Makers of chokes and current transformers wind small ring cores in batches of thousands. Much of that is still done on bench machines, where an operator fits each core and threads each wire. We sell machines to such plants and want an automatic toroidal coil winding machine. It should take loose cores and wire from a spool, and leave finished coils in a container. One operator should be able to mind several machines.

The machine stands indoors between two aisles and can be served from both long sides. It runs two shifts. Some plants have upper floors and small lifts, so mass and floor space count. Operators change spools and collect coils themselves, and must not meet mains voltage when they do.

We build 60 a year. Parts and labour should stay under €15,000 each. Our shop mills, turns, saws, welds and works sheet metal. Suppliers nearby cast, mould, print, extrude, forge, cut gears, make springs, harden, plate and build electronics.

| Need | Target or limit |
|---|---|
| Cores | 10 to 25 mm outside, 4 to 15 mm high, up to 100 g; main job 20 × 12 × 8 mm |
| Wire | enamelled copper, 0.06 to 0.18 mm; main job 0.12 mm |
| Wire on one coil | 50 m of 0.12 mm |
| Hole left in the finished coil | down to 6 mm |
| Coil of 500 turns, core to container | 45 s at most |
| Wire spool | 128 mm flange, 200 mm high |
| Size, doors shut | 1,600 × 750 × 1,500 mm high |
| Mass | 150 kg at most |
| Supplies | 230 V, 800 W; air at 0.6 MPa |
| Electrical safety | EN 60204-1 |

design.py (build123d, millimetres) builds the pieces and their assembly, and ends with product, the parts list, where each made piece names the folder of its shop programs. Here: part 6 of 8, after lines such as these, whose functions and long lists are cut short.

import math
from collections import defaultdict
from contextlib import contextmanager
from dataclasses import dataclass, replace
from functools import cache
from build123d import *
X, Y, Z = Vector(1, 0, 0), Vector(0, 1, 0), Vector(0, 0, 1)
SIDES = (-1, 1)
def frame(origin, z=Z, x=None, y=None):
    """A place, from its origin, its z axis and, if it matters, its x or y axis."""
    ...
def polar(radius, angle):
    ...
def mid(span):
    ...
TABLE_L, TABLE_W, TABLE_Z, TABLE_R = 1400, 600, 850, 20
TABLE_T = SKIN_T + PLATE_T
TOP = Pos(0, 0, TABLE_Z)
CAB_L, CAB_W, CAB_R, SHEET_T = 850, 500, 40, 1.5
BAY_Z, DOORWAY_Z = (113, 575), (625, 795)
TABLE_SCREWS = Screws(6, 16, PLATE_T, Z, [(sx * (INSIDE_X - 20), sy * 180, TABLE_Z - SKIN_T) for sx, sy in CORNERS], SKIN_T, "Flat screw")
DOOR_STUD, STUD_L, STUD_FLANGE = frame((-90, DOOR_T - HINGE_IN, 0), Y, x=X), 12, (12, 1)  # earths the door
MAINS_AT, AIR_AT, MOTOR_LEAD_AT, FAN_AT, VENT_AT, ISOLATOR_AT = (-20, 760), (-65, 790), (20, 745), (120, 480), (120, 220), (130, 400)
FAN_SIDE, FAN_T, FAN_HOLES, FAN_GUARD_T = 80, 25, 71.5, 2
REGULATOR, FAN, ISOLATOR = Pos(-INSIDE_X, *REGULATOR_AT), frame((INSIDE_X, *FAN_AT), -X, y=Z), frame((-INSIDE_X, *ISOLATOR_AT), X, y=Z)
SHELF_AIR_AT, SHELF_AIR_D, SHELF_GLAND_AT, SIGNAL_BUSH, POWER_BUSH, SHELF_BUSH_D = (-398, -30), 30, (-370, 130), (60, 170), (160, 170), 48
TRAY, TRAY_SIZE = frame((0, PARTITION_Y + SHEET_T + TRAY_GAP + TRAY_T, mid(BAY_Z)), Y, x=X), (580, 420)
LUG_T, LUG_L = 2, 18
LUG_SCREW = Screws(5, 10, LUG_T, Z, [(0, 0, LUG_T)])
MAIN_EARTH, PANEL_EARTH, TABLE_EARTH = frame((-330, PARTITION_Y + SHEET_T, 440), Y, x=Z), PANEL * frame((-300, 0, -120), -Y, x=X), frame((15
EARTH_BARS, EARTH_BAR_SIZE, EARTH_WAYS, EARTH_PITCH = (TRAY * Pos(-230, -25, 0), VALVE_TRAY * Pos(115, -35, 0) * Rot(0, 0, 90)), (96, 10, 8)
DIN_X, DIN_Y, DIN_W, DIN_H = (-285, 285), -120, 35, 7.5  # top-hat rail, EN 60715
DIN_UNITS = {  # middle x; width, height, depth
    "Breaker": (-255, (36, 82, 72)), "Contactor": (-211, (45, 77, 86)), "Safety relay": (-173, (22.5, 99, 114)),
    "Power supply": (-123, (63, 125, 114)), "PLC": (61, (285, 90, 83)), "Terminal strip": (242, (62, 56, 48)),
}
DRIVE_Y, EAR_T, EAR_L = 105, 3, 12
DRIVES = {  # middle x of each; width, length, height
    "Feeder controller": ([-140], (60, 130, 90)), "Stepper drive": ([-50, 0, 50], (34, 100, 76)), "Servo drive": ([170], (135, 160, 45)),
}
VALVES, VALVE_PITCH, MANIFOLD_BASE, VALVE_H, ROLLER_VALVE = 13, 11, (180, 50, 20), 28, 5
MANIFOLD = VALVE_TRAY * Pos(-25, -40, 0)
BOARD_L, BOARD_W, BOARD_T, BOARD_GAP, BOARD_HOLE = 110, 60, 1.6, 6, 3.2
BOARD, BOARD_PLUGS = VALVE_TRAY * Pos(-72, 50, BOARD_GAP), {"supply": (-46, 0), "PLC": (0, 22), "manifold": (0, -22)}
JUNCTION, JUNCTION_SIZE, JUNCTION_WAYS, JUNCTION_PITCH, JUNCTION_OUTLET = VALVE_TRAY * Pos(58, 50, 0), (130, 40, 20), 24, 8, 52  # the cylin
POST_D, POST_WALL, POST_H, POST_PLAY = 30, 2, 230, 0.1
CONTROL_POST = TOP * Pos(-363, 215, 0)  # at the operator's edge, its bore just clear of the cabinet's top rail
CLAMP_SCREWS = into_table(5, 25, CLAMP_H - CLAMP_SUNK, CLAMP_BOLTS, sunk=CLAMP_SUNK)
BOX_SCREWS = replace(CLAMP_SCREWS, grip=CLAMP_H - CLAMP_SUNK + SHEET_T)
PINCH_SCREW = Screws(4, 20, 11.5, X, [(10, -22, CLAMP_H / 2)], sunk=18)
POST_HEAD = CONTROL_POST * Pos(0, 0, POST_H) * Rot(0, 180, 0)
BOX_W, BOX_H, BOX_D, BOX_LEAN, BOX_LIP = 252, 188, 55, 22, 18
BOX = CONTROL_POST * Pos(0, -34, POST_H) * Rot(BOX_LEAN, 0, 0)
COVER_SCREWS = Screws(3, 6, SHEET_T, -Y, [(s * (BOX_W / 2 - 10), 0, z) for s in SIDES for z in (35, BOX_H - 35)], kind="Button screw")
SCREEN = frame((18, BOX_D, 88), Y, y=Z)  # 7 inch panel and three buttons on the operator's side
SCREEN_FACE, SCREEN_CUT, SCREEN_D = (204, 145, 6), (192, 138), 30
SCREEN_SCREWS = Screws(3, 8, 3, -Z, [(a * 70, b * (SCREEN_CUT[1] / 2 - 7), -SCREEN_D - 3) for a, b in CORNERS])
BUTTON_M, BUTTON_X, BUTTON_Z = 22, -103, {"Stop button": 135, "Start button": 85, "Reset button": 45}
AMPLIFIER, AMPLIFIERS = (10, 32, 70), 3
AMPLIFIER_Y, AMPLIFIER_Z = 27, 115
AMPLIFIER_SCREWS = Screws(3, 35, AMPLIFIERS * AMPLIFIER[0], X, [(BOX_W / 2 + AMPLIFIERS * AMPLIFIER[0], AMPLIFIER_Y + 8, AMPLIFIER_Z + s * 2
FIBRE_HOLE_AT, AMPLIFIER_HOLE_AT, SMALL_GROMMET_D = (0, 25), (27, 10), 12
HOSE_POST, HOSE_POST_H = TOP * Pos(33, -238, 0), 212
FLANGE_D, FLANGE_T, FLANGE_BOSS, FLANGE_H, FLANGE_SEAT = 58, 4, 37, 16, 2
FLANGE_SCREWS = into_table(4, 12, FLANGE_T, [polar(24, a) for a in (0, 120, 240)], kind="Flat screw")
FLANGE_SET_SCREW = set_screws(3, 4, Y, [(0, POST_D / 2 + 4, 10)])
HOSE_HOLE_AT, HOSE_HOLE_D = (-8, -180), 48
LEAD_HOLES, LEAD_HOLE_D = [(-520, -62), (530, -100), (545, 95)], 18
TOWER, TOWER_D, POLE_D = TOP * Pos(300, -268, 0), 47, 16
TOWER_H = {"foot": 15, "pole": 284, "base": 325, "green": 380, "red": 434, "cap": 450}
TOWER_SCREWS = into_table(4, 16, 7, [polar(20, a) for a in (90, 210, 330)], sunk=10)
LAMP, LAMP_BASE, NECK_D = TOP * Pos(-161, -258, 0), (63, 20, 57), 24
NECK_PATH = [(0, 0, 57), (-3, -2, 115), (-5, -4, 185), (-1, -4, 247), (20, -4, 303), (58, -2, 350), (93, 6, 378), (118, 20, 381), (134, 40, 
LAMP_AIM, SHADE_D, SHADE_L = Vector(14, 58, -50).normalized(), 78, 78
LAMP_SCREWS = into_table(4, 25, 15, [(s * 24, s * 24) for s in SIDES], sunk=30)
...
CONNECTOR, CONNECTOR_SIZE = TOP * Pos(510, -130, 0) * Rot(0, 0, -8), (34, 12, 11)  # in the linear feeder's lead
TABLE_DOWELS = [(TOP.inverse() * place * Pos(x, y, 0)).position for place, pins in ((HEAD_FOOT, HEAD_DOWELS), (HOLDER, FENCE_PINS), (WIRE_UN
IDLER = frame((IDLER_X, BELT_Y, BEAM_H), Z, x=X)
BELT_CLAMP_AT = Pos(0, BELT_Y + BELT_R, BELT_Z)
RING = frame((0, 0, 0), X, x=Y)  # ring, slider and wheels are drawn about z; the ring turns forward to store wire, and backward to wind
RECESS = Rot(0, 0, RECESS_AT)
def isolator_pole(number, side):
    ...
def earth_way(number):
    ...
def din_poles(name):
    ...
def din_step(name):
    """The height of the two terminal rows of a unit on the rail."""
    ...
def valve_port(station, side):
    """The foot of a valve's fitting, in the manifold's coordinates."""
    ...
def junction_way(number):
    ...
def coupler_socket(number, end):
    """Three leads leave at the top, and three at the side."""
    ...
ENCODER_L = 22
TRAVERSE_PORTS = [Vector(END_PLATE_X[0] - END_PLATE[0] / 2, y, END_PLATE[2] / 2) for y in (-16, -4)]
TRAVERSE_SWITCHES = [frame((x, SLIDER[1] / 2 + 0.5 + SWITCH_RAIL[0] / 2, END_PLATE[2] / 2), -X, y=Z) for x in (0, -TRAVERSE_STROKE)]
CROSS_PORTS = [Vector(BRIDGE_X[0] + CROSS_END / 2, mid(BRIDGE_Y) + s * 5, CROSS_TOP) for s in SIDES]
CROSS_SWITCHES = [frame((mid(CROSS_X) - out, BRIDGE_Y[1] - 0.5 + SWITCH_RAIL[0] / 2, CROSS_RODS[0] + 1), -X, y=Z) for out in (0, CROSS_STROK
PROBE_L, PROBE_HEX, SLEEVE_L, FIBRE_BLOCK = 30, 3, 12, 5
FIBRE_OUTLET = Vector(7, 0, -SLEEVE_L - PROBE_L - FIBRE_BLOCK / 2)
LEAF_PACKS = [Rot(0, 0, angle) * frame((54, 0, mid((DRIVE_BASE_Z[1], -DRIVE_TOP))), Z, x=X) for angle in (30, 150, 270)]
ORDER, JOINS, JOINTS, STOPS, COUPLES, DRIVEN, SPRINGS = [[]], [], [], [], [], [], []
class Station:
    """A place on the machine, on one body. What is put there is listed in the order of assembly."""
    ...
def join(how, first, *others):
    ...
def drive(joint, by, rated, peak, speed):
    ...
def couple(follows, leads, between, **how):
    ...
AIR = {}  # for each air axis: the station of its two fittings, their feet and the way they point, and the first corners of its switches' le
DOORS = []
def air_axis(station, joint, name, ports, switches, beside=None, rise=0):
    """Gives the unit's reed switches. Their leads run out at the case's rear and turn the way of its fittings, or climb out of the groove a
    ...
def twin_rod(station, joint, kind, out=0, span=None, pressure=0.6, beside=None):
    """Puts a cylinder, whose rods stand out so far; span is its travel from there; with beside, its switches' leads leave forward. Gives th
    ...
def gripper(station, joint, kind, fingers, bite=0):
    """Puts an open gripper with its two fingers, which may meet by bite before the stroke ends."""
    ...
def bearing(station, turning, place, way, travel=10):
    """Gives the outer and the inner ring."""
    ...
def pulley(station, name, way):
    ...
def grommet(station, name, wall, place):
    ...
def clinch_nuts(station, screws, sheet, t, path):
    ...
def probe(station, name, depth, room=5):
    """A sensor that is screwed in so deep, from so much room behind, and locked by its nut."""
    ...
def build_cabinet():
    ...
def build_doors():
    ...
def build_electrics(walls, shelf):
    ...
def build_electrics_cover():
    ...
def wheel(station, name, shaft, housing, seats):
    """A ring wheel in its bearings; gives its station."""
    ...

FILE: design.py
def build_head():
    head = Station(HEAD)
    plate = head.put("Head plate", Z)
    lever = head.joint("opener lever", "hinge", X, [0, OPENER_SWING], (0, *PIVOT_AT))
    with lever.group("opener lever", -X):
        arm = lever.put("Opener lever", X)
        join("press", arm, lever.put("Pivot bush", X, frame((HEAD_X[0], *PIVOT_AT), -X)), lever.put("Lever pin", -X, frame((LEVER_X[0] - LEVER_PIN_OUT, *LEVER_PIN_AT), X)))
        opener = wheel(lever, "opener", "Opener wheel shaft", arm, LEVER_X)
    head.put("Pivot screw", -X, frame((HEAD_X[0] + PIVOT_SUNK, *PIVOT_AT), -X))
    for end, place in ((0, ECCENTRIC), (OPENER_SWING, GAP_STOP)):
        STOPS.append({"joint": "opener lever", "at": end, "between": [arm, head.put("Lever eccentric", -X, place)]})
        head.fix(ECCENTRIC_SCREW.at(place))
    wheels = [wheel(head, name, shaft, plate, HEAD_X) for name, shaft in (("rear", "Drive wheel shaft"), ("lower", "Drive wheel shaft"), ("idle", "Idle wheel shaft"))] + [opener]
    for place in FIBRE_HEADS:
        probe(head.at(place), "Fibre head", HEAD_X[1] - place.position.X, GUARD_X[1] - HEAD_X[1])
    tool_cylinder(head.at(OPENER_CYLINDER), "ring opener", "Opener fork", FORK_SCREWS, OPENER, OPENER_STROKE)
    tool_cylinder(head.at(CLAMP_CYLINDER), "wire clamp", "Wire punch", PUNCH_SCREWS)
    for turning in wheels:
        turning.put("Wheel flange", -Z)
        turning.fix(WHEEL_SCREW)
    head.step([head.copy("Loop spacer", place * Pos(0, 0, -LOOP_SCREWS.grip)) for place in LOOP_SCREWS.places], -X)
    head.put("Loop plate", -X)
    head.fix(LOOP_SCREWS)
    head.space("Pad spacer", LEAF_SCREWS, LEAF_SCREWS.grip)
    with head.group("loop pad", -X):
        pad = head.put("Pad plate", X)
        join("glue", pad, head.put("Pad spring", -X), head.put("Loop felt", X))
    head.fix(LEAF_SCREWS)
    with head.group("brace", -Y):
        head.put("Head brace", Y)
        head.put("Tie comb", Y)
        head.fix(COMB_SCREWS)
    head.fix(BRACE_SCREW)

    servo, to_belt = head.at(SERVO), HEAD_BELT_X - HEAD_X[1]
    rotor = servo.joint("servo rotor", "hinge", Z)
    with head.group("servo", -Y):
        parts = servo.step([servo.copy("Servo"), servo.copy("Servo encoder"), rotor.copy("Servo rotor")], -Z)
        driver = pulley(rotor.at(frame((0, 0, to_belt), -Z, x=-X)), "Servo pulley", -Z)
        head.put("Servo plate", X)
        servo.fix(SERVO_SCREWS)
        head.put("Belt fender", -Y)
        head.fix(FENDER_SCREWS)
    head.fix(SERVO_PLATE_SCREWS)
    for turning in wheels[:2]:
        turning.put("Shim", Z, Pos(0, 0, HEAD_X[1] + BEARING_FLANGE[1]))
    driven = [pulley(turning.at(frame((0, 0, HEAD_BELT_X), -Z, x=X)), "Wheel pulley", -Z) for turning in wheels[:2]]
    band = head.put("Head belt", X, RING * Pos(0, 0, HEAD_BELT_X), in_place="wound")
    couple("servo rotor", "rear wheel", [driver, driven[0]], belt=band)
    ratio = RING_BORE / WHEEL_D * PULLEYS["Wheel pulley"].teeth / PULLEYS["Servo pulley"].teeth
    # The gearing would give 2.6 N m; the two driven tyres slip at 0.25, five times the slider's drag
    drive("ring", parts[::2], 0.25, 0.25, round(3000 * 6 / ratio))
    head.space("Guard spacer", GUARD_SCREWS, GUARD_SCREWS.grip)
    head.put("Belt guard", X)
    head.fix(GUARD_SCREWS)
    head.step([head.copy("Jog switch"), *[head.copy("Jog button", frame(place, -Y)) for place in JOG_BUTTONS]], -Y)
    head.fix(JOG_SCREWS)
    head.put("Side block", X)
    head.fix(SIDE_BLOCK_SCREWS)

    head.put("Bridge", Z)
    head.fix(BRIDGE_SCREWS)
    cross = head.joint("cross slide", "slide", -X, [0, CROSS_STROKE], (mid(CROSS_X), mid(BRIDGE_Y), mid(CROSS_RODS)))
    switches = air_axis(head, "cross slide", "Cross slide", (CROSS_PORTS, Z), CROSS_SWITCHES, BRIDGE_X[0] - 6, 50)
    parts = head.step([head.copy("Cross guide"), cross.copy("Cross slider"), *switches], Z)
    drive("cross slide", parts[:2], 60, 60, 200)
    head.fix(CROSS_SCREWS)
    head.put("Side arm", X)
    head.fix(SIDE_ARM_SCREWS)
    with cross.group("push arm", Z):
        cross.put("Push arm", Z)
        tool_cylinder(cross.at(PUSH_CYLINDER), "push rod", "Wire punch", PUNCH_SCREWS, PUSH, PUSH_STROKE)
    cross.fix(PUSH_ARM_SCREWS)


def tool_cylinder(station, joint, tool, screws, kind=SHORT, travel=SHORT_STROKE):
    """A cylinder with a tool on its end plate, screwed to what lies behind it."""
    with station.group(joint, -Y):
        plate = twin_rod(station, joint, kind, kind.stroke - kind.spare - travel, [0, travel])
        plate.put(tool, Z)
        plate.fix(screws)
    station.fix(SHEAR_SCREWS if tool == "Shear blade" else CYL_SCREWS)


def roller(station, name, shaft, housing, seats):
    """A core roller in its bearings; gives its station."""
    axis = station.at(Pos(*ROLLER_AT[name], 0))
    joint = "core index" if name == "right" else f"{name} roller"
    turning = axis.joint(joint, "hinge", Z, at=(0, 0, mid(seats)))
    hub = turning.at(Pos(0, 0, HUB_Z) * Rot(0, 0, {"left": 180, "idle": 90}.get(name, 0)))
    with axis.group(f"{name} roller shaft", Z):  # the upper bearing is pressed onto the shaft first, and the lower one against the shaft's free end last
        spindle = hub.put(shaft, Z)
        upper = bearing(axis, turning, frame((0, 0, seats[1]), Z), -Z, 50)
    lower = bearing(axis, turning, frame((0, 0, seats[0]), -Z), -Z, 30)
    join("press", spindle, upper[1], lower[1])
    join("press", housing, upper[0], lower[0])
    with hub.group(f"{name} roller", Z):
        join("glue", hub.put("Roller hub", Z), hub.put("Roller sleeve", Z))
    hub.fix(HUB_SET_SCREW)
    return turning


def build_rollers():
    holder = Station(HOLDER)
    deck = holder.put("Roller deck", Z)
    turning = [roller(holder, name, "Roller shaft", deck, DECK_Z) for name in ("right", "left")]
    for station in turning:
        station.put("Shim", -Z, Pos(0, 0, DECK_Z[0] - BEARING_FLANGE[1] - SHIM_T))
    driven = [pulley(station.at(Pos(0, 0, INDEX_BELT_Z) * Rot(0, 0, -90)), "Roller pulley", -Z) for station in turning]
    band = holder.put("Index belt", -Z, Pos(0, 0, INDEX_BELT_Z), in_place="wound")  # slipped over the two pulleys; the motor's pulley is then hooked into its bight
    holder.step([holder.copy("Index spacer", Pos(x, y, z + INDEX_PLATE_T)) for x, y, z in INDEX_PLATE_SCREWS.seats], -Z)
    motor = holder.at(INDEX_MOTOR)
    rotor = motor.joint("index rotor", "hinge", Z)
    with holder.group("index motor", -Z, path=[Y * -BELT_TAKE_UP, Z * -60]):
        parts = motor.step([motor.copy("Index motor"), rotor.copy("Index rotor")], Z)
        driver = pulley(rotor.at(frame((0, 0, INDEX_BELT_Z - INDEX_MOTOR.position.Z), -Z, x=X)), "Index pulley", -Z)
        holder.put("Index plate", Z)
        motor.fix(INDEX_SCREWS)
    holder.fix(INDEX_PLATE_SCREWS)
    couple("index rotor", "core index", [driver, driven[0]], belt=band)
    couple("left roller", "core index", driven[::-1], belt=band)
    drive("core index", parts, 0.5, 0.65, 720)  # 0.4 N m holding, 16 to 26 teeth
    holder.put("Roller stand", -Z)
    holder.fix(DECK_SCREWS)
    holder.put("Roller slide", Z)
    holder.fix(ROLLER_SLIDE_SCREWS)
    cylinder = holder.at(ROLLER_CYLINDER)
    with holder.group("third roller", Z):
        # Its air is the spring that gives as the winding grows; its forward switch tells that no core is there
        plate = twin_rod(cylinder, "third roller", PRESSER, ROLLER_OPEN, [-ROLLER_OPEN, PRESSER.stroke - ROLLER_OPEN], pressure=0.15, beside=-50)
        moving = holder.at(body=plate.body)
        arm = moving.put("Roller arm", -Y)
        plate.fix(ROLLER_ARM_SCREWS)
        roller(moving, "idle", "Idle roller shaft", arm, ROLLER_ARM_Z).put("Clip", -X, Pos(0, 0, ROLLER_ARM_Z[0] - BEARING_FLANGE[1] - CLIP_T), 10)
    cylinder.fix(CYL_SCREWS)

def build_slide(name, place, carriage_at, travel, buffers, lead_turn):
    """Beam, rail, motor, belt and saddle; gives the slide and its carriage."""
    slide = Station(place)
    slide.put("Slide beam", Z)
    for x in BEAM_FEET:
        slide.put("Beam foot", -Y, Pos(x, 0, 0))
        slide.at(Pos(x, 0, 0)).fix(BEAM_SCREWS)
    slide.put("End block", Y)
    slide.fix(END_BLOCK_SCREWS)
    carriage = slide.at(Pos(carriage_at, 0, 0)).joint(name, "slide", X, [0, travel], (0, RAIL_H, RAIL_Z))
    slide.put("Rail", Y)
    slide.fix(RAIL_SCREWS)
    carriage.put("Rail block", X, travel=BEAM_L - carriage_at + BLOCK_L)
    slide.step([slide.copy("Buffer", frame((x, 0, z), Y)) for x, z in buffers], Y)
    slide.put("Home switch", -Y, frame((HOME_AT[0], -BEAM_T, HOME_AT[1]), Y))
    motor = slide.at(SLIDE_MOTOR)
    case, rotor = motor.at(Rot(0, 0, lead_turn)), motor.joint(name + " rotor", "hinge", Z)
    with slide.group(name + " motor", Z):
        parts = case.step([case.copy("Slide motor"), case.copy("Slide motor cap"), rotor.copy("Slide rotor")], -Z)
        driver = pulley(rotor.at(frame((0, 0, SLIDE_MOTOR.position.Z - BELT_Z), -Z, x=X)), "Slide pulley", -Z)
        motor.put("Motor plate", Z)
        motor.fix(MOTOR_SCREWS)
    motor.fix(MOTOR_BEAM_SCREWS)
    join("tie", case.put("Motor tie", -Z, in_place="tied"), parts[0])
    idler = slide.at(IDLER)
    with slide.group(name + " idler", Z):
        idler.put("Idler plate", Z)
        turning = idler.joint(name + " idler", "hinge", Z).at(Pos(0, 0, BELT_Z - BEAM_H))
        wheel_copy = idler.step([idler.copy("Idler axle"), turning.copy("Idler pulley")], -Z)[1]
    slide.fix(IDLER_SCREWS)
    band = slide.put("Slide belt", Z, Pos(0, 0, BELT_Z), in_place="wound")
    carriage.put("Saddle", Y)
    carriage.fix(SADDLE_SCREWS)
    clamp = carriage.put("Belt clamp", Z, BELT_CLAMP_AT)
    carriage.fix(BELT_CLAMP_SCREWS)
    couple(name + " rotor", name, [driver, clamp], belt=band, ratio=360 / SLIDE_LEAD)
    couple(name + " idler", name + " rotor", [wheel_copy, driver], belt=band)
    drive(name, parts[::2], 60, 100, 600)  # 1.0 N m holding on a pitch radius of 9.55
    slide.put("Chain tray", Z)
    slide.fix(CHAIN_TRAY_SCREWS)
    return slide, carriage


def hang_chain(slide, carriage, bracket, arm):
    with carriage.group(bracket, Z):
        clinch_nuts(slide.at(body=carriage.body), CHAIN_MOVING_SCREW, carriage.put(bracket, Z), BRACKET_T, lambda seat: [X * -150])
    arm()
    carriage.fix(ARM_SCREWS)
    slide.put("Cable chain", -X, travel=70, path=[Z * 0.5, Y * -60])
    slide.fix(CHAIN_FIXED_SCREW)
    slide.at(body=carriage.body).fix(CHAIN_MOVING_SCREW)


def build_lift(station, name):
    """Lift cylinder, gripper and fingers, screwed to the arm behind them."""
    cylinder = station.at(LIFT_CYLINDER)
    with station.group(name + " lift", -Y):
        lifted = station.at(body=twin_rod(cylinder, name + " lift", LIFT).body)
        lifted.put("Gripper adapter", -Z)
        lifted.at(LIFT_CYLINDER).fix(ADAPTER_SCREWS)
        with station.group(name + " gripper", -Z):
            gripper(lifted.at(LIFT_GRIPPER), name + " gripper", "Gripper", ["Core finger"] * 2)
        lifted.at(LIFT_GRIPPER).fix(LIFT_GRIPPER_SCREWS)
    cylinder.fix(CYL_SCREWS)


def build_unloader(carriage):
    with carriage.group("air block", -Y):
        carriage.put("Air block", Y)
        for throttle, union in zip(THROTTLES, UNIONS):
            carriage.at(throttle).unit(["Throttle", "Throttle knob"], Z)
            carriage.at(union).put("Tube union", Z)
    carriage.fix(AIR_BLOCK_SCREWS)
    with carriage.group("unloader bar", -Y):
        carriage.put("Unloader bar", Y)
        carriage.put("Corner block", X)
        carriage.fix(CORNER_SCREWS)
        carriage.put("Unloader cheek", Y)
        carriage.fix(CHEEK_SCREWS)
        carriage.at(COUPLER).put("Switch coupler", Z)
        carriage.at(COUPLER).fix(COUPLER_SCREWS)
    carriage.fix(BAR_SCREWS)
    build_lift(Station(UNLOADER, carriage.body), "unloader")


def build_slides():
    top = Station(TOP)
    with top.group("left slide", Z, 100):
        slide, carriage = build_slide("left slide", LEFT_SLIDE, LEFT_AT, LEFT_TRAVEL, LEFT_BUFFERS, 0)
        hang_chain(slide, carriage, "Left chain bracket", lambda: carriage.put("Unloader column", Y))
        build_unloader(carriage)
    with top.group("right slide", Z, 100):
        slide, carriage = build_slide("right slide", RIGHT_SLIDE, RIGHT_AT, RIGHT_TRAVEL, RIGHT_BUFFERS, 180)

        def draw_off_arm():
            grip = carriage.at(DRAW_GRIPPER)
            with carriage.group("draw-off arm", Y):
                gripper(grip, "draw-off gripper", "Wire gripper", ["Tweezer blade", "Tweezer"], TWEEZER_BITE)
                grip.space("Lane spacer", DRAW_SCREWS, DRAW_SCREWS.grip)
                carriage.put("Draw-off arm", -Y)
                grip.fix(DRAW_SCREWS)

        hang_chain(slide, carriage, "Right chain bracket", draw_off_arm)
    for place in (LEFT_SLIDE, RIGHT_SLIDE):
        for x in BEAM_FEET:
            Station(place * Pos(x, 0, 0)).fix(BEAM_FOOT_SCREWS)


def build_loader():
    guide = Station(TRAVERSE)
    for place in TRAVERSE_POSTS:
        Station(place).put("Traverse post", Z)
        Station(place).fix(TRAVERSE_POST_SCREWS)
    slider = guide.joint("loader", "slide", -X, [0, TRAVERSE_STROKE], (0, 0, END_PLATE[2] / 2))
    switches = air_axis(guide, "loader", "Traverse", (TRAVERSE_PORTS, -X), TRAVERSE_SWITCHES, END_PLATE_X[0] - 45)
    parts = guide.step([guide.copy("Traverse guide"), slider.copy("Traverse slider"), *switches], Z)
    drive("loader", parts[:2], 47, 47, 300)  # 0.6 MPa on a 10 mm piston
    for place in TRAVERSE_POSTS:
        Station(place).fix(END_PLATE_SCREWS)
    with slider.group("loader arm", Z, 220):
        slider.put("Loader upright", Z)
        slider.put("Loader arm", -Y)
        slider.fix(LOADER_ARM_SCREWS)
        build_lift(Station(LOADER, slider.body), "loader")
    slider.fix(UPRIGHT_SCREWS)


def guide_pulley(station, place, way, wheel="Guide wheel", stud="Guide stud"):
    station.at(frame(place, way)).unit([stud, wheel], Z)


def build_wire_clamp(carrier):
    """The non-return clamp, screwed behind the tube's holder."""
    pawl = carrier.at(PAWL).joint("wire pawl", "hinge", -Y, [0, PAWL_LIFT])
    with carrier.group("non-return clamp", Y):
        body = carrier.put("Clamp body", Y)
        disc = pawl.put("Clamp pawl", -Y)
        carrier.put("Pawl screw", -Y, frame((PAWL.position.X, CHECK_FLOOR, PAWL.position.Z), -Y))
        spring = carrier.put("Pawl spring", Z, PAWL * Pos(PAWL_SEAT))
        carrier.fix(PAWL_SCREW)
        carrier.put("Wire thimble", -X, frame((CHECK_X[0], WIRE_Y, WIRE_Z), -X))
    carrier.fix(CHECK_SCREWS)
    STOPS.extend({"joint": "wire pawl", "at": end, "between": [disc, body]} for end in (0, PAWL_LIFT))
    SPRINGS.append({"copy": spring, "from": [pawl.body, pawl.point(*PAWL_SEAT)], "to": [carrier.body, pawl.point(*(PAWL_SEAT + Z * PAWL_FITTED))]})


def build_wire_guide():
    stand = Station(GUIDE_STAND)
    join("glue", "Table plate-1", Station(EYELET).put("Eyelet", Z))
    with stand.group("wire guide", Z, 100):
        stand.put("Guide base", Z)
        stand.put("Guide upright", Z)
        stand.fix(GUIDE_POST_SCREW)
        stand.put("Wiper stem", Z, Pos(0, mid(GUIDE_BASE_Y), GUIDE_BASE_H))
        stand.put("Wiper block", Z)
        stand.fix(FELT_BLOCK_SCREW)
        with stand.group("wiper pad", -Y):
            join("glue", stand.put("Wiper plate", -Y), stand.put("Wiper felt", Y))
        stand.fix(FELT_SCREWS)
        guide_pulley(stand, (FOOT_ROLLER_AT[0], GUIDE_BASE_Y[0], FOOT_ROLLER_AT[1]), -Y, "Foot roller", "Foot roller stud")
    stand.fix(GUIDE_STAND_SCREWS)


def rod_clamp(station, z):
    clamp = station.at(Pos(0, 0, z))
    clamp.put("Rod clamp", Z, travel=100)
    clamp.fix(ROD_SET_SCREW)
    return clamp


def build_wire_unit():
    unit = Station(WIRE_UNIT)
    with unit.group("wire unit", Z, path=[X * -50, Z * 300]):
        unit.put("Wire stand", Z)
        with unit.group("wire shear arm", Y):
            unit.put("Shear arm", Z)
            unit.put("Shear anvil", X, WIRE_SHEAR)
            tool_cylinder(unit.at(WIRE_SHEAR), "wire shear", "Shear blade", BLADE_SCREWS)
        unit.fix(SHEAR_ARM_SCREWS)
        cylinder = unit.at(TUBE_CYLINDER)
        with unit.group("wire tube", Y):
            plate = twin_rod(cylinder, "wire tube", FEED)
            plate.put("Tube holder", Z)
            plate.fix(TUBE_HOLDER_SCREWS)
            build_wire_clamp(unit.at(body=plate.body))
            nozzle = plate.at(Pos(TUBE.position))
            with nozzle.group("nozzle", Z):
                nozzle.put("Wire tube", Z)
                nozzle.put("Nut M4", -Z, Pos(0, 0, TUBE_HOLDER_T))
        cylinder.fix(TUBE_CYL_SCREWS)
        guide_pulley(unit, (mid(MAST_X), 0, MAST_GUIDE_Z), Y)
        with unit.group("mast", -Y, path=[Y * -30, Z * 60]):
            unit.put("Wire mast", Y)
            unit.put("Wire thimble", -Y, frame((mid(MAST_X), -2 * WIRE_STAND_T, MAST_EYELET_Z), -Y))
            unit.put("Guide arm", Y)
            unit.fix(GUIDE_ARM_SCREW)
            guide_pulley(unit, (GUIDE_ARM[-1][0], 0, GUIDE_ARM[-1][1]), Y)
        unit.fix(MAST_SCREWS)
    unit.fix(WIRE_STAND_SCREWS)
    unit.step([unit.copy("Brace spacer", place * Pos(0, 0, -BRACE_STAND_SCREWS.grip)) for place in BRACE_STAND_SCREWS.places], -Z)
    unit.fix(BRACE_STAND_SCREWS)
    build_wire_guide()
    for name, (place, _) in RODS.items():
        Station(place).put(name, Z)
        Station(place).fix(ROD_SCREW)
    post, face = Station(RODS["Tension post"][0]), (ROD_CLAMP_HOLE, -ROD_CLAMP_W / 2, 0)
    rod_clamp(post, TENSIONER_Z).at(frame(face, -Y)).unit(["Tensioner", "Tensioner knob"], Z)
    rod_clamp(post, TENSION_GUIDE_Z).put("Wire thimble", -Y, frame(face, -Y))


def build_linear_feeder():
    feeder = Station(FEEDER)
    with feeder.group("linear feeder", Z, path=[Y * -60, Z * 180]):
        feeder.put("Feeder stool", Z)
        feeder.unit(["Linear vibrator", "Vibrator cover"], Z)
        feeder.fix(VIBRATOR_SCREWS)
        feeder.put("Track support", Z)
        feeder.fix(SUPPORT_SCREWS)
        feeder.put("Core track", Z)
        feeder.fix(CORE_TRACK_SCREWS)
        probe(feeder.at(NEST_FIBRE), "Fibre head", NEST_FIBRE.position.Y - CORE_TRACK_Y[0] + SUPPORT_T)
    feeder.fix(STOOL_SCREWS)
    for x, y in [(0, 0), *[(LANE_JOG + 0.2 + k * (CORE_D + 0.2), -LANE_JOG - 0.2) for k in range(3)]]:
        join("rests", feeder.put("Core", Z, Pos(x, y, CORE_Z)), "Core track-1")
    feeder.put("Lane cover", Z)
    feeder.fix(LANE_COVER_SCREWS)


def earth_lug(station, screw=LUG_SCREW):
    station.put("Earth lug", Z)
    station.fix(screw)


def build_bowl_drive():
    """The pillars are screwed onto the studs of the mounts first, and bolted to the table last."""
    bowl, foot = Station(BOWL), Station(BOWL_FOOT)
    with foot.group("bowl drive", Y, 130):
        parts = [bowl.copy(name) for name in ("Bowl drive base", "Bowl magnet", "Bowl drive top")] + [bowl.copy("Bowl spring", place) for place in LEAF_PACKS]
        bowl.step(parts + [foot.copy("Bowl mount", Pos(x, y, PILLAR_H)) for x, y in PILLAR_AT], Z)
        for x, y in PILLAR_AT:
            foot.put("Bowl pillar", -Z, Pos(x, y, 0))
        earth_lug(bowl.at(BOWL_EARTH))
    foot.fix(PILLAR_SCREWS)
    earth_lug(Station(STRAP_EARTH), STRAP_SCREW)


def build_bowl():
    bowl, foot = Station(BOWL), Station(BOWL_FOOT)
    with bowl.group("bowl", Z):  # TIG welded
        wall = bowl.put("Bowl wall", Z)
        join("weld", wall, bowl.put("Bowl floor", -Z))
        for k in range(RAMPS):
            level = RAMP_RISE / 2 + k * (RAMP_RISE - RAMP_STEP)
            lean = Pos(mid(RAMP_R), 0, level) * Rot(-RAMP_TILT, RAMP_CANT, 0) * Pos(-mid(RAMP_R), 0, 0)
            join("weld", wall, bowl.put("Bowl ramp", Z, Rot(0, 0, (RAMPS - k - 0.5) * RAMP_ARC) * lean, 60))
        join("weld", wall, bowl.put("Bowl wiper", Z, WIPER), bowl.put("Bowl spout", -Y, Pos(SPOUT_X, -2, SPOUT_Z), SPOUT_L))
    bowl.put("Bowl cone", Z, Pos(0, 0, BOWL_FLOOR_T), 60)
    bowl.fix(BOWL_BOLT)
    with foot.group("chute", Z):
        carrier, chute = foot.put("Chute carrier", Z), Station(CHUTE).put("Chute", Z)
        join("weld", chute, carrier, foot.put("Chute apron", Z))
        join("glue", chute, Station(CHUTE).put("Chute liner", Z))
    foot.fix(CARRIER_SCREWS)


def build_control_box():
    post, top, box = Station(CONTROL_POST), Station(POST_HEAD), Station(BOX)
    lower = post.put("Post clamp", Z)
    post.fix(CLAMP_SCREWS)
    tube = post.put("Control post", Z)
    post.fix(PINCH_SCREW)
    with post.group("control box", Z):
        case = box.put("Control box", Z)
        join("weld", case, top.put("Box floor", -Y, travel=70))
        for screws in (COVER_SCREWS, AMPLIFIER_SCREWS):
            clinch_nuts(box, screws, case, SHEET_T, lambda seat: [X * math.copysign(30, -seat.X), Y * -70])
        upper = top.put("Post clamp", Z)
        top.fix(BOX_SCREWS)
        screen = box.at(SCREEN)
        screen.put("Touch screen", Z)
        screen.step([screen.copy("Screen clip", Pos(seat) * Rot(0, 0, 0 if seat[1] > 0 else 180)) for seat in SCREEN_SCREWS.seats], -Z)
        screen.fix(SCREEN_SCREWS)
        for name, z in BUTTON_Z.items():
            box.put(name, Y, frame((BUTTON_X, BOX_D, z), Y))
            box.put("Button nut", -Y, frame((BUTTON_X, BOX_D - SHEET_T, z), -Y), path=[Y * -40, X * 15, Y * -30])
        for k in range(AMPLIFIERS):
            box.put("Fibre amplifier", X, Pos(BOX_W / 2 + (k + 0.5) * AMPLIFIER[0], AMPLIFIER_Y, AMPLIFIER_Z))
        box.fix(AMPLIFIER_SCREWS)
        grommet(box, "Small grommet", case, Pos(*FIBRE_HOLE_AT, BOX_H))
        grommet(box, "Small grommet", case, frame((BOX_W / 2, *AMPLIFIER_HOLE_AT), X))
        box.put("Box cover", -Y)
        box.fix(COVER_SCREWS)
    top.fix(PINCH_SCREW)
    join("clamp", tube, lower, upper)


def build_fittings():
    post, tower, lamp = Station(HOSE_POST), Station(TOWER), Station(LAMP)
    post.put("Hose post", Z, Pos(0, 0, FLANGE_SEAT))
    post.fix(FLANGE_SET_SCREW)
    tower.unit(["Tower foot", "Tower pole", "Tower base", "Green lens", "Red lens", "Tower cap"], Z)
    tower.fix(TOWER_SCREWS, lambda seat: Vector(seat.X, seat.Y))
    shade = frame(NECK_PATH[-1], LAMP_AIM)
    lamp.step([lamp.copy("Lamp base"), lamp.copy("Lamp neck"), lamp.copy("Lamp shade", shade), lamp.copy("Lamp lens", shade)], Z)
    lamp.fix(LAMP_SCREWS)
    for rod, (turn, heights) in TIES.items():
        for z in heights:
            join("tie", Station(RODS[rod][0]).put("Hose tie", Z, Pos(0, 0, z) * Rot(0, 0, turn), in_place="tied"), f"{rod}-1")
    join("rests", Station(CONNECTOR).put("Lead connector", Z), "Table skin-1")
    probe(rod_clamp(Station(SENSOR_POST), SENSOR_Z).at(frame((ROD_CLAMP_HOLE, -SENSOR_REACH, 0), -Y)), "Bowl sensor", SENSOR_REACH + ROD_CLAMP_W / 2)

def build_machine():
    floor, top, holder = Station(), Station(TOP), Station(HOLDER)
    with floor.group("cabinet", Z):
        walls, shelf = build_cabinet()
    build_electrics(walls, shelf)
    build_doors()
    with top.group("table", Z):
        plate = top.put("Table plate", Z)
        join("glue", plate, top.put("Table skin", Z))
        pins = [top.copy("Dowel" if k else "Diamond pin", Pos(place.X, place.Y, -DOWEL_SUNK)) for k, place in enumerate(TABLE_DOWELS)]
        join("press", plate, *top.step(pins, Z))
        for name, place in (("Hose bush", HOSE_HOLE_AT), *[("Lead bush", place) for place in LEAD_HOLES]):
            grommet(top, name, plate, Pos(*place, 0))
        earth_lug(Station(TABLE_EARTH))
        Station(HOSE_POST).put("Post flange", Z)
        Station(HOSE_POST).fix(FLANGE_SCREWS)
        with top.group("rollers", Z):
            build_rollers()
        holder.fix(STAND_SCREWS)
        with top.group("head", Z, 300):
            build_head()
        Station(HEAD_FOOT).fix(HEAD_SCREWS)
        build_wire_unit()
        build_slides()
        build_linear_feeder()
        build_loader()
        build_bowl_drive()
    floor.fix(TABLE_SCREWS, lambda seat: X * -120)
    build_bowl()
    build_control_box()
    build_fittings()
    build_electrics_cover()
    holder.at(Pos(0, 0, CORE_Z)).joint("core", "hinge", Z, lifts_off=True).put("Core", Z, path=[Z * LIFT_STROKE, X * 100])
    ring = Station(HEAD * RING).joint("ring", "hinge", Z)  # sprung open at its joint, it goes through the core and over the wheels
    with ring.group("ring with clip", Z, in_place="opened"):
        hoop, clip = ring.put("Storage ring", Z, Rot(0, 0, RING_JOINT)), ring.at(Rot(0, 0, RING_JOINT) * RECESS)
        join("solder", hoop, clip.put("Wire clip", Z, path=[Z * 3, X * 20]))
    slider = ring.joint("wire slider", "hinge", Z, holds_by=["Wire slider-1", "Storage ring-1"])
    slider.put("Wire slider", Z, Rot(0, 0, SLIDER_AT), in_place="threaded")  # into the track at the open joint
    floor.put("Mains plug", Z, PLUG)


PLUG = Pos(-1130, -85, 17) * Rot(0, 0, -14)


# ================================================================ tubes, leads and the wire: a way is a list of corners, each with the body that carries it
CABLES = []
RED, BLUE, DARK, PALE, SMOKE = "#e0857c plastic", "#7f93d6 plastic", "black rubber", "#e6e4dc plastic", "#6d6f70 plastic"
HOSE_BEND = 150


def on(body, *corners):
    """Corners measured from the middle of the table's top."""
    return [((TOP * Pos(corner)).position, body) for corner in corners]


def fixed(*corners):
    return on("frame", *corners)


def within(station, *corners):
    return [((station.place * Pos(corner)).position, station.body) for corner in corners]


def leaving(station, terminal, way, stub):
    """A terminal, and the first corner of the lead that leaves it."""
    return within(station, terminal, Vector(terminal) + way * stub)


def through(hole, lane, start, end, span=(3 - TABLE_T, -3)):
    """Straight through an upright hole, in a lane of its own, from one height to another."""
    return fixed(*[(hole[0] + lane[0], hole[1] + lane[1], height) for height in sorted((start, *span, end), reverse=start > end)])


def lay(d, finish, way, bend=HOSE_BEND):
    """Rounds each corner to the radius bend, or as far as its neighbours leave room."""
    points = [point for point, _ in way]
    legs = [b - a for a, b in zip(points, points[1:])]
    turns = [0, *[max(math.tan(math.radians(a.get_angle(b) / 2)), 1e-6) for a, b in zip(legs, legs[1:])], 0]
    room = [leg.length / (before + after) for leg, before, after in zip(legs, turns, turns[1:])]
    marks = [(way[0][1], points[0], legs[0])]
    for k in range(1, len(legs)):
        reach = turns[k] * min(bend, room[k - 1], room[k])
        marks += [(way[k][1], points[k] + leg.normalized() * reach * side, leg) for side, leg in zip(SIDES, legs[k - 1:])]
    marks.append((way[-1][1], points[-1], legs[-1]))
    kept = [mark for mark, after in zip(marks, marks[1:]) if (mark[1] - after[1]).length > 0.5] + marks[-1:]
    CABLES.append({"d": d, "finish": finish, "through": [[body, [round(v, 2) for v in point], [round(v, 4) for v in leg.normalized()]] for body, point, leg in kept]})


def lay_pair(d, finishes, starts, way, ends, bend=HOSE_BEND, riders=()):
    """Two lines that run side by side along way, and part for their own terminals at both ends; riders are (start, end) of leads that lie in their two grooves."""
    middle = [(starts[0][1][0] + starts[1][1][0]) / 2, *[point for point, _ in way], (ends[0][1][0] + ends[1][1][0]) / 2]
    legs = [(b - a).normalized() for a, b in zip(middle, middle[1:])]

    def beside(apart):
        """The way shifted sideways, and the shift at its first and last corner."""
        offsets = []
        for before, after in zip(legs, legs[1:]):
            offsets.append(apart - before * (apart.dot(before + after) / before.dot(before + after)))
            apart = offsets[-1] - after * offsets[-1].dot(after)
        return [(point + offset, body) for (point, body), offset in zip(way, offsets)], offsets[0], apart

    across = Z.cross(legs[0]).normalized()
    for side, finish in zip(SIDES, finishes):
        line, first, last = beside(across * side * (d + 0.1) / 2)
        start, end = (max(pair, key=lambda stub: stub[0][0].dot(offset)) for pair, offset in ((starts, first), (ends, last)))
        lay(d, finish, start + line + end[::-1], bend)
    for side, (start, end) in zip(SIDES, riders):
        lay(SWITCH_LEAD_D, PALE, start + beside(legs[0].cross(across) * side * 0.58 * d)[0] + end[::-1], bend)


def rising(place, point, level):
    """A terminal on the valve tray, whose lead rises to a level under the table."""
    terminal = (place * Pos(point)).position
    return [(terminal, "frame"), (Vector(terminal.X, terminal.Y, TABLE_Z + level), "frame")]


def standing(x, y, z, out):
    """A terminal on the electrics tray, whose lead stands out so far from the tray."""
    return within(Station(TRAY), (x, y, z), (x, y, out))


def pole(name, number, side, out=140):
    x, (width, height, _) = DIN_UNITS[name]
    count = din_poles(name)
    return standing(x + (number - (count - 1) / 2) * width / count, DIN_Y + side * (height / 2 - 7), din_step(name) - 3, out)


def socket(name, number, y, out=140):
    places, (_, _, height) = DRIVES[name]
    return standing(places[number] - 4, DRIVE_Y + y, height + 10, out)


def lanes():
    return [(0, 0), *[polar(8.5, angle) for angle in range(0, 360, 60)], *[polar(17, angle) for angle in range(0, 360, 30)]]


FREE_LANES = {SIGNAL_BUSH: lanes(), POWER_BUSH: lanes()}


def descend(bush, terminal, level):
    """From a level under the table, down through a bush of the shelf in the next free lane, to a terminal on the electrics tray."""
    lane, shelf, tip = FREE_LANES[bush].pop(0), DOORWAY_Z[0] - TABLE_Z, terminal[0][0]
    return through(bush, lane, level, shelf - 60, (shelf - 6, shelf + 4)) + [(Vector(tip.X, bush[1] + lane[1], tip.Z), "frame"), terminal[0]]


def signal(terminal, level):
    return descend(SIGNAL_BUSH, terminal, level)


def power(terminal, level):
    return descend(POWER_BUSH, terminal, level)


def hose_hole(ring, angle, below, above):
    return through(HOSE_HOLE_AT, polar(ring * 8.5, angle), below, above)


def chain_way(slide, carriage):
    """In at the cable chain's fixed end and out at its moving end."""
    bend, upper, lane = CHAIN_BEND_X - CHAIN_R, CHAIN_Z + 2 * CHAIN_R, 4
    return within(Station(slide), (BEAM_L + 16, lane, CHAIN_Z + 7), (CHAIN_FIXED_X, lane, CHAIN_Z)) + within(
        Station(slide, carriage), (bend, lane, CHAIN_Z), (bend, lane, upper), (CHAIN_MOVING_X + 45, lane, upper))


def lay_hoses():
    post, bore = tuple(HOSE_POST.position), (-TABLE_T, HOSE_POST_H + 50)
    ways = {  # the way from the valve, and how far the tubes run straight from their fittings
        # The free loops ride with their carriages from the bight on, which starts as far outward of the last tie as it ends inward, or further: no stroke draws them taut
        "unloader lift": (hose_hole(2, 180, -62, 24) + fixed((-182, -184, 47), (-278, -150, 62)) + on("left slide", (-480, -135, 4), (-410, -95, 44), (-424, -70, 80), (-470, -30, 172), (-468, 10, 218), (-440, 48, 205), (-415, 48, 150)), 20),
        "wire shear": (hose_hole(2, 150, -56, 32) + fixed((-182, -174, 56), (-285, -160, 62), (-280, -120, 58), (-191, -112, 83), (-140, -110, 104)), 36),
        "unloader gripper": (hose_hole(2, 120, -50, 16) + fixed((-48, -90, 20), (-30, -30, 60)) + chain_way(LEFT_SLIDE, "left slide") + on("left slide", (-496, -2, 150), (-486, 6, 200), (-458, 54, 192), (-425, 57, 100), (-388, 57, 62), (-356, 57, 70), (-364, 57, 92)), 22),
        "loader": (hose_hole(1, 120, -44, 25) + fixed((-36, -60, 12), (-56, 30, 12), (-90, 88, 44)), 26),
        "wire tube": (hose_hole(2, 210, -68, 20) + fixed((-52, -228, 10), (-80, -233, 20), (-80, -233, 284), (-112, -232, 330), (-134, -200, 354), (-165, -180, 360), (-204, -160, 336)), 34),
        "third roller": (hose_hole(2, 90, -38, 18) + fixed((-4, -60, 12), (6, 50, 12), (72, 50, 14), (78, 45, 62), (102, 42, 92)), 26),
        "draw-off gripper": (hose_hole(2, 60, -32, 16) + fixed((22, -90, 12), (58, -18, 12), (64, 14, 40)) + chain_way(RIGHT_SLIDE, "right slide") + on("right slide", (495, 8, 152), (552, -10, 150)), 40),
        "cross slide": (through(post, (-5, -1), -38, 296, bore) + fixed((-4, -244, 316), (-40, -232, 312)), 24),
        "push rod": (through(post, (0, 7), -30, 300, bore) + fixed((29, -200, 333)), 26),
        "ring opener": (through(post, (6, -1), -44, 295, bore) + fixed((62, -205, 344)), 24),
        "wire clamp": (hose_hole(2, 300, -74, 18) + fixed((40, -210, 26), (72, -240, 100), (108, -236, 165), (166, -204, 240), (128, -135, 299)), 22),
        "loader lift": (hose_hole(2, 0, -56, 22) + fixed((70, -176, 16), (128, -160, 27), (163, -150, 46), (232, -130, 4), (273, -108, 14), (273, -108, 110), (272, -108, 215))
                        + on("loader", (448, -44, 372), (440, -8, 350), (300, -6, 292)), 34),
        "loader gripper": (hose_hole(2, 30, -62, 30) + fixed((44, -222, 40), (64, -248, 96), (114, -230, 160), (190, -160, 174), (264, -120, 140), (272, -117, 219))
                           + on("loader", (452, -50, 384), (456, -8, 350), (420, 0, 290), (440, 10, 250)), 34),
    }
    # The tubes of the unloader end at its throttles, and its switches' leads at the coupler; short lines run on from there
    carriage, onward = Station(LEFT_CARRIAGE, "left slide"), {
        "unloader lift": ((0, 1), (0, 1), on("left slide", (-454, -6, 132), (-440, -6, 232), (-412, 5, 280)), 30),
        "unloader gripper": ((2, 3), (2,), on("left slide", (-446, -14, 122), (-436, -20, 200), (-400, -14, 300), (-290, -5, 310)), 32),
    }
    sockets = iter(range(JUNCTION_WAYS))
    for number, (joint, (way, stub)) in enumerate(ways.items()):
        station, feet, out, switches = AIR[joint]
        level = way[0][0].Z - TABLE_Z
        starts = [rising(MANIFOLD, valve_port(number, side) + Z * (FITTING_L - 3), level) for side in SIDES]
        leads, plugs = [within(station, *corners) for corners in switches], [rising(JUNCTION, junction_way(next(sockets)), level) for _ in switches]
        if joint in onward:
            ports, numbers, short_way, short_stub = onward[joint]
            coming, going = ([leaving(carriage.at(COUPLER), *coupler_socket(k, end), 14) for k in numbers] for end in (False, True))
            coming = [lead + on("left slide", (-424, 6, 196 + 3 * k), (-412, 44, 190)) for k, lead in zip(numbers, coming)]
            lay_pair(HOSE_D, (RED, BLUE), starts, way, [leaving(carriage.at(THROTTLES[k]), THROTTLE_OUTLET - X * 3, X, stub) for k in ports], riders=list(zip(plugs, coming)))
            starts, way, stub = [leaving(carriage.at(UNIONS[k]), Z * FITTING_L, Z, 20) for k in ports], short_way, short_stub
            for plug, lead in zip(going, leads):
                lay(SWITCH_LEAD_D, PALE, plug + [(point + Y * 5, body) for point, body in way[2:]] + lead[::-1], 20)
            plugs = []
        lay_pair(HOSE_D, (RED, BLUE), starts, way, [leaving(station, foot + out * (FITTING_L - 3), out, stub) for foot in feet], riders=list(zip(plugs, leads)))

    # The supply hose lies coiled on the floor, enters by the left wall and goes down to the regulator, then up to the manifold
    regulator, floor, hose = Station(REGULATOR), 4 - TABLE_Z, "#1477c8 plastic"
    coil = [(-775, 40), (-735, 150), (-830, 265), (-965, 260), (-1020, 118), (-965, 10), (-859, -25), (-760, 20), (-700, 148), (-765, 285), (-900, 270), (-985, 153), (-1005, 30), (-1075, 60),
            (-1050, 190), (-1015, 340), (-904, 400), (-755, 365)]
    lay(8, hose, fixed(*[(x, y, floor + 8 * (k > 6)) for k, (x, y) in enumerate(coil)], (-800, 250, floor + 30), (-748, 140, -700), (-752, 60, -565), (-714, 0, -445), (-626, -40, -267), (-533, AIR_AT[0], -115))
        + within(Station(), (-470, *AIR_AT), (-CAB_L / 2, *AIR_AT), (-388, *AIR_AT), (SHELF_AIR_AT[0] + 5, SHELF_AIR_AT[1] - 2, 700), (SHELF_AIR_AT[0] + 5, SHELF_AIR_AT[1] - 2, 590))
        + fixed((-400, 0, -400), (-395, 0, -520), (-335, -35, -590), (-338, -45, -690), (-405, -40, -715)) + leaving(regulator, (22, 45, -30), -Z, 110)[::-1])
    lay(8, hose, leaving(regulator, (25, 45, 30), Z, 60) + within(Station(), (SHELF_AIR_AT[0] - 4, SHELF_AIR_AT[1] + 5, 590), (SHELF_AIR_AT[0] - 4, SHELF_AIR_AT[1] + 5, 690), (-395, 60, 715))
        + leaving(Station(MANIFOLD), (-MANIFOLD_BASE[0] / 2 - 16, 0, MANIFOLD_BASE[2] / 2), -X, 55)[::-1])


def wall_gland(side, lane):
    """From outside the cabinet to inside."""
    return within(Station(), *[(side * (CAB_L / 2 + out), MOTOR_LEAD_AT[0] + lane[0], MOTOR_LEAD_AT[1] + lane[1]) for out in (66, 26, -10, -38)])


def lay_earths(parting):
    """The cord's earth goes to the stud on the partition, and on to the first bar; from there and from the second bar, each unit and each panel has a lead of its own."""
    def lug(station, tier=0, turn=0):
        return leaving(station.at(Pos(0, 0, STUD_FLANGE[1] + tier * LUG_T) * Rot(0, 0, turn)), (LUG_L, 0, LUG_T), X, 16)

    def screwed(place):
        return leaving(Station(place), (LUG_L, 0, LUG_T), X, 16)

    def lower(number, out=140):
        return leaving(Station(EARTH_BARS[0]), earth_way(number) - Z * 3, Z, out)

    def upper(number, level):
        return rising(EARTH_BARS[1], earth_way(number) - Z * 3, level)

    main = Station(MAIN_EARTH)
    ways = [parting + within(main, (60, 0, 40)) + lug(main)[::-1], lug(main, 1, 180) + within(main, (-60, 10, 50)) + lower(0, 40)[::-1],
            lug(Station(PANEL_EARTH)) + within(Station(TRAY), (-200, 180, 190), (-250, 20, 170)) + lower(1, 120)[::-1], upper(6, -135) + power(lower(2), -135),
            lower(3, 128) + pole("Power supply", 0, 1, 128)[::-1], lower(4, 120) + socket("Feeder controller", 0, -50, 120)[::-1],
            lower(5, 108) + within(Station(TRAY), (100, -10, 108)) + socket("Servo drive", 0, -62, 108)[::-1], lower(6, 60) + within(Station(TRAY), (250, -30, 64)) + pole("Terminal strip", 5, 1, 64)[::-1],
            screwed(TABLE_EARTH) + fixed((190, -10, -125)) + upper(2, -125)[::-1], screwed(BOWL * BOWL_EARTH) + within(Station(BOWL_FOOT), (-10, 96, 12)) + screwed(STRAP_EARTH)[::-1]]
    for door, number, level in zip(DOORS, (0, 4, 5, 3), (-150, -118, -112, -142)):
        sx, sy = (math.copysign(1, v) for v in tuple(door.place.position)[:2])
        bight = fixed((sx * 364, sy * 216, -195), (sx * 360, sy * 160, level), (sx * 350, upper(number, level)[0][0].Y + 16 * (sx < 0), level))
        ways.append(lug(door.at(DOOR_STUD)) + within(door, (-32, 22, 0)) + bight + upper(number, level)[::-1])
    for way in ways:
        lay(2.8, "#9db829 plastic", way, 20)


def lay_leads():
    floor, box, isolator = Station(), Station(BOX), Station(ISOLATOR)
    ground, (left_hole, right_hole, bowl_hole) = 3.5 - TABLE_Z, LEAD_HOLES

    # Mains: the cord keeps its sheath as far as the front bay, where its cores part for the isolator and the earth stud
    parting = within(floor, (*SHELF_GLAND_AT, 560), (*SHELF_GLAND_AT, 530))
    coil = [(-1020, -115), (-945, -95), (-929, -4), (-1008, 87), (-1000, 205), (-911, 335), (-790, 330), (-862, 197), (-860, 120)]
    lay(7, DARK, leaving(Station(PLUG), (50, 0, 0), X, 25) + fixed(*[(x, y, ground + 16 * (k > 1)) for k, (x, y) in enumerate(coil)], (-740, 130, -720), (-646, 60, -537), (-550, 0, -313), (-500, MAINS_AT[0], -165))
        + within(floor, (-485, *MAINS_AT), (-CAB_L / 2 - 25, *MAINS_AT), (-410, *MAINS_AT), (SHELF_GLAND_AT[0], *MAINS_AT), (*SHELF_GLAND_AT, MAINS_AT[1]), (*SHELF_GLAND_AT, 660)) + parting[:1])
    for number, core in enumerate(("#6b3d1e plastic", "#2457b0 plastic")):
        lay(2.8, core, parting + leaving(isolator, isolator_pole(number, 1), Y, 30)[::-1])
        lay(2.8, core, leaving(isolator, isolator_pole(number, -1), -Y, 26) + within(isolator, ((number - 0.5) * 16, -50, 90)) + pole("Breaker", 1 + number, 1, 104 + 16 * number)[::-1], 30)
    lay_earths(parting)

    # Between the units on the electrics tray
    links = [
        (6, pole("Breaker", 0, -1, 110), pole("Contactor", 2, -1, 110)), (6, pole("Breaker", 3, -1, 132), pole("Power supply", 1, -1, 132)),
        (6, pole("Contactor", 0, 1, 128), socket("Feeder controller", 0, -38, 128)), (6, pole("Contactor", 2, 1, 134), socket("Servo drive", 0, -50, 134)),
        (5, pole("Power supply", 5, -1, 128), pole("Terminal strip", 0, -1, 128)), (5, pole("Terminal strip", 1, -1, 102), pole("PLC", 28, -1, 102)),
        (4, pole("Terminal strip", 2, -1, 138), pole("Safety relay", 1, -1, 138)), (4, pole("Safety relay", 0, -1, 122), pole("Contactor", 0, -1, 122)),
        (5, pole("Power supply", 3, -1, 144), pole("Contactor", 4, -1, 144)), (5, pole("Contactor", 4, 1, 116), socket("Stepper drive", 0, -36, 116)),
        *[(5, socket("Stepper drive", k, -26, 104), socket("Stepper drive", k + 1, -36, 104)) for k in range(2)],
        *[(4, pole("PLC", 4 + 5 * k, 1, 124), socket("Stepper drive", k, -10, 124)) for k in range(3)],
        (5, pole("PLC", 26, 1, 102), socket("Servo drive", 0, -30, 102)), (4, pole("PLC", 1, 1, 130), socket("Feeder controller", 0, -20, 130)),
    ]
    for d, start, end in links:
        lay(d, SMOKE, start + end[::-1], 5 * d)
    for number, core in enumerate(("#b02020 plastic", DARK)):
        lay(1.6, core, pole("Terminal strip", 4 - 2 * number, 1, 70 + 4 * number) + within(floor, (370, 50, FAN_AT[1] - 4 * number)) + leaving(Station(FAN), (FAN_SIDE / 2, -4 * number, 12), X, 16)[::-1], 20)

    # From the valve tray and the regulator
    supply, outputs, coils = (rising(BOARD, (x, y, BOARD_T), level) for (x, y), level in zip(BOARD_PLUGS.values(), (-96, -104, -140)))
    lay(8, SMOKE, rising(JUNCTION, (JUNCTION_OUTLET, 0, JUNCTION_SIZE[2] - 3), -130) + signal(pole("PLC", 20, -1), -130), 40)
    lay(5, SMOKE, supply + signal(pole("Terminal strip", 0, 1), -96), 40)
    lay(6, SMOKE, outputs + signal(pole("PLC", 20, 1), -104), 40)
    lay(6, SMOKE, coils + rising(MANIFOLD, (0, 36, MANIFOLD_BASE[2] + VALVE_H), -140)[::-1], 30)
    for d, outlet, lane, level, terminal in ((4, (20, 29, 16), (-5, -7), -80, pole("Safety relay", 0, 1)), (3, (32, 30, 16), (6, 8), -74, pole("PLC", 12, -1))):
        way = through(SHELF_AIR_AT, lane, -270, level, [DOORWAY_Z[0] - TABLE_Z]) + fixed((-345, 132, level))
        lay(d, DARK, leaving(Station(REGULATOR), outlet, Z, 50) + way + signal(terminal, level), 30)

    # Through the hose hole
    servo = Station(HEAD * SERVO)
    lay(6, DARK, power(socket("Servo drive", 0, -10), -44)[::-1] + hose_hole(2, 330, -44, 20) + leaving(servo, (0, -SERVO_SIDE / 2 - 10, 14 + ENCODER_L - SERVO_L), -Y, 12)[::-1], 30)
    lay(5, DARK, signal(socket("Servo drive", 0, 20), -38)[::-1] + hose_hole(1, 240, -38, 15) + leaving(servo, (0, -34, 11 - SERVO_L), -Y, 14)[::-1], 30)
    lay(5, DARK, power(socket("Stepper drive", 1, 30), -32)[::-1] + hose_hole(1, 60, -32, 32) + fixed((8, -140, 30), (38, -118, 29))
        + leaving(Station(HOLDER * INDEX_MOTOR), (0, NEMA17_SIDE / 2 + 6, 5 - NEMA17_L), Y, 28)[::-1], 30)
    lay(4, DARK, signal(pole("Terminal strip", 3, 1), -26)[::-1] + hose_hole(1, 180, -26, 14) + fixed((-60, -187, 4), (-156, -187, 4)) + leaving(Station(LAMP), (0, LAMP_BASE[0] / 2, 8), Y, 22)[::-1], 30)
    lay(4, SMOKE, signal(pole("PLC", 16, -1), -22)[::-1] + hose_hole(1, 0, -22, 48) + fixed((48, -226, 44), (60, -234, 80), (98, -232, 168), (99, -224, 221)) + leaving(Station(HEAD), Vector(JOG_OUTLET) - Z * 3, Z, 16)[::-1], 30)
    lay(4, PALE, signal(pole("PLC", 23, 1), -30)[::-1] + hose_hole(1, 300, -30, 40) + fixed((128, -176, 36), (232, -156, 14), (272, -132, 24), (264, -130, 170), (258, -200, 250))
        + leaving(Station(TOWER), (-10, 0, TOWER_H["pole"] + 6), -X, 22)[::-1])

    # Through the lead holes and the side walls
    left, right = (Station(slide * SLIDE_MOTOR * Rot(0, 0, turn)) for slide, turn in ((LEFT_SLIDE, 0), (RIGHT_SLIDE, 180)))
    outlet, switch = (0, NEMA23_SIDE / 2 + 4, 10 - NEMA23_L), (HOME_AT[0], BLOCK_H - HOME_GAP - HOME_L, HOME_AT[1])
    hanging = {-1: fixed((-524, -45, -160), (-505, 5, -235)), 1: fixed((535, -75, -166), (555, -50, -262), (540, -5, -235))}
    halves = [leaving(Station(CONNECTOR), (s * (CONNECTOR_SIZE[0] / 2 - 3), 0, CONNECTOR_SIZE[2] / 2), X * s, 22) for s in SIDES]
    lay(5, PALE, leaving(Station(FEEDER), (VIBRATOR_X[0] + 14, VIBRATOR_Y[0], 50), -Y, 20) + fixed((400, -126, 58), (452, -124, 28)) + halves[0][::-1])
    runs = [  # diameter, finish, part, its way to the hole, hole, lane in the hole and the gland, side, bush, terminal
        (5, SMOKE, leaving(left, outlet, Y, 17), fixed((-640, -50, 8), (-570, -62, 22)), left_hole, (-2.5, 0), -1, power, socket("Stepper drive", 0, 30)),
        (3, DARK, leaving(Station(LEFT_SLIDE), switch, -Y, 16), fixed((-490, -84, 10), (-512, -92, 32)), left_hole, (3, 0), -1, signal, pole("PLC", 13, -1)),
        (5, SMOKE, leaving(right, outlet, Y, 18), fixed((657, -58, 25), (585, -100, 18)), right_hole, (3, 0), 1, power, socket("Stepper drive", 2, 30)),
        (5, DARK, halves[1], fixed((576, -132, 10), (566, -108, 34)), right_hole, (-3, 0), 1, power, socket("Feeder controller", 0, 10)),
        (5, DARK, leaving(Station(BOWL), (27, 0, -50), X, 60), fixed((510, 130, 40)), bowl_hole, (0, 4.4), 1, power, socket("Feeder controller", 0, 30)),
        (3, DARK, leaving(Station(RIGHT_SLIDE), switch, -Y, 16), [], bowl_hole, (-2, -4), 1, signal, pole("PLC", 14, -1)),
        (3, DARK, leaving(Station(SENSOR_POST), (ROD_CLAMP_HOLE, PROBE_L + PROBE_HEX - SENSOR_REACH, SENSOR_Z), Y, 14), fixed((240, 140, 10), (262, 118, 4), (330, 116, 4), (500, 116, 4)),
         bowl_hole, (2, -4), 1, signal, socket("Feeder controller", 0, 50)),
    ]
    for number, (d, finish, part, way, hole, lane, side, bush, terminal) in enumerate(runs):
        loop, level = [] if hole == bowl_hole else [(point + Y * lane[0], body) for point, body in hanging[side]], -86 - 5 * number
        lay(d, finish, part + way + through(hole, lane, 20, -90) + loop + wall_gland(side, lane) + fixed((side * 335, 130, level)) + bush(terminal, level))

    # Down the control post, and along the front of the cabinet
    post, bore = tuple(CONTROL_POST.position), (-TABLE_T, POST_H)
    amplifiers = [box.at(Pos(BOX_W / 2 + (k + 0.5) * AMPLIFIER[0], AMPLIFIER_Y, AMPLIFIER_Z)) for k in range(AMPLIFIERS)]
    parts = [(5, leaving(box.at(SCREEN), (-50, 0.5 - SCREEN_CUT[1] / 2, -14), -Y, 17), pole("PLC", 8, -1))]
    inputs = (pole("Safety relay", 1, 1), pole("PLC", 2, -1), pole("Safety relay", 0, 1))
    parts += [(3.5, leaving(box, (BUTTON_X, BOX_D - 38, z), -Y, 12) + within(box, (-60, 8, 20)), terminal) for z, terminal in zip(BUTTON_Z.values(), inputs)]
    for k, amplifier in enumerate(amplifiers):
        y, z, _ = Vector(AMPLIFIER_HOLE_AT) + polar(2, 120 * k)
        parts.append((3, leaving(amplifier, (0, -4, -AMPLIFIER[2] / 2 - 6), -Z, 20) + within(box, (BOX_W / 2 + 24, y, z), (BOX_W / 2 + 2, y, z), (BOX_W / 2 - 20, y, z)), pole("PLC", 4 + k, -1)))
    for number, (d, part, terminal) in enumerate(parts):
        lane, level = Vector(0, 5.5) + polar(4.4 * bool(number), 60 * number), -46 + 3.5 * number
        lay(d, DARK, part + through(post, tuple(lane), POST_H + 19, level, bore) + fixed((-40, 212, level), (0, 140, level)) + signal(terminal, level), 40)

    # The fibres loop over the box, go down the post, along the left wall and the back, clear of the drop and the wire, and up the hose hole to their heads
    heads = [(Station(HEAD * place), 24 + 26 * k, fixed((46, -200 + 4 * k, 8), (58 + 5 * k, -224, 30), (56 + 5 * k, -225, 138), (68 + 2 * k, -210, 146 + 5 * k))) for k, place in enumerate(FIBRE_HEADS)]
    heads.append((Station(FEEDER * NEST_FIBRE), 30, fixed((80, -192, 4), (280, -142, 4), (336, -132, 6), (336, -128, 110))))
    for k, (amplifier, (head, stub, way), lane) in enumerate(zip(amplifiers, heads, ((-8.5, 1), (9.5, 2), (5.5, 0.5)))):
        x, y = FIBRE_HOLE_AT[0] + 2.3 * (k - 1), FIBRE_HOLE_AT[1]
        starts = [leaving(amplifier, (0, at, AMPLIFIER[2] / 2 + 8), Z, 60 + 8 * k) for at in (-8, 0)]
        loop = within(box, (80, y, BOX_H + 62 + 11 * k), (x, y, BOX_H + 48), (x, y, BOX_H - 14), (x, 12, BOX_H - 36), (x, 12, 26))
        ends = [leaving(head, FIBRE_OUTLET + Y * side * 1.1, X, stub) for side in SIDES]
        lay_pair(2, (DARK, DARK), starts, loop + through(post, lane, POST_H + 18, -40 - 3 * k, bore) + fixed(*[(u, v, -40 - 3 * k) for u, v in ((-405, 212), (-405, -222), (-70, -228))]) + hose_hole(2, 240 + 15 * k, -40 - 3 * k, 10) + way, ends)
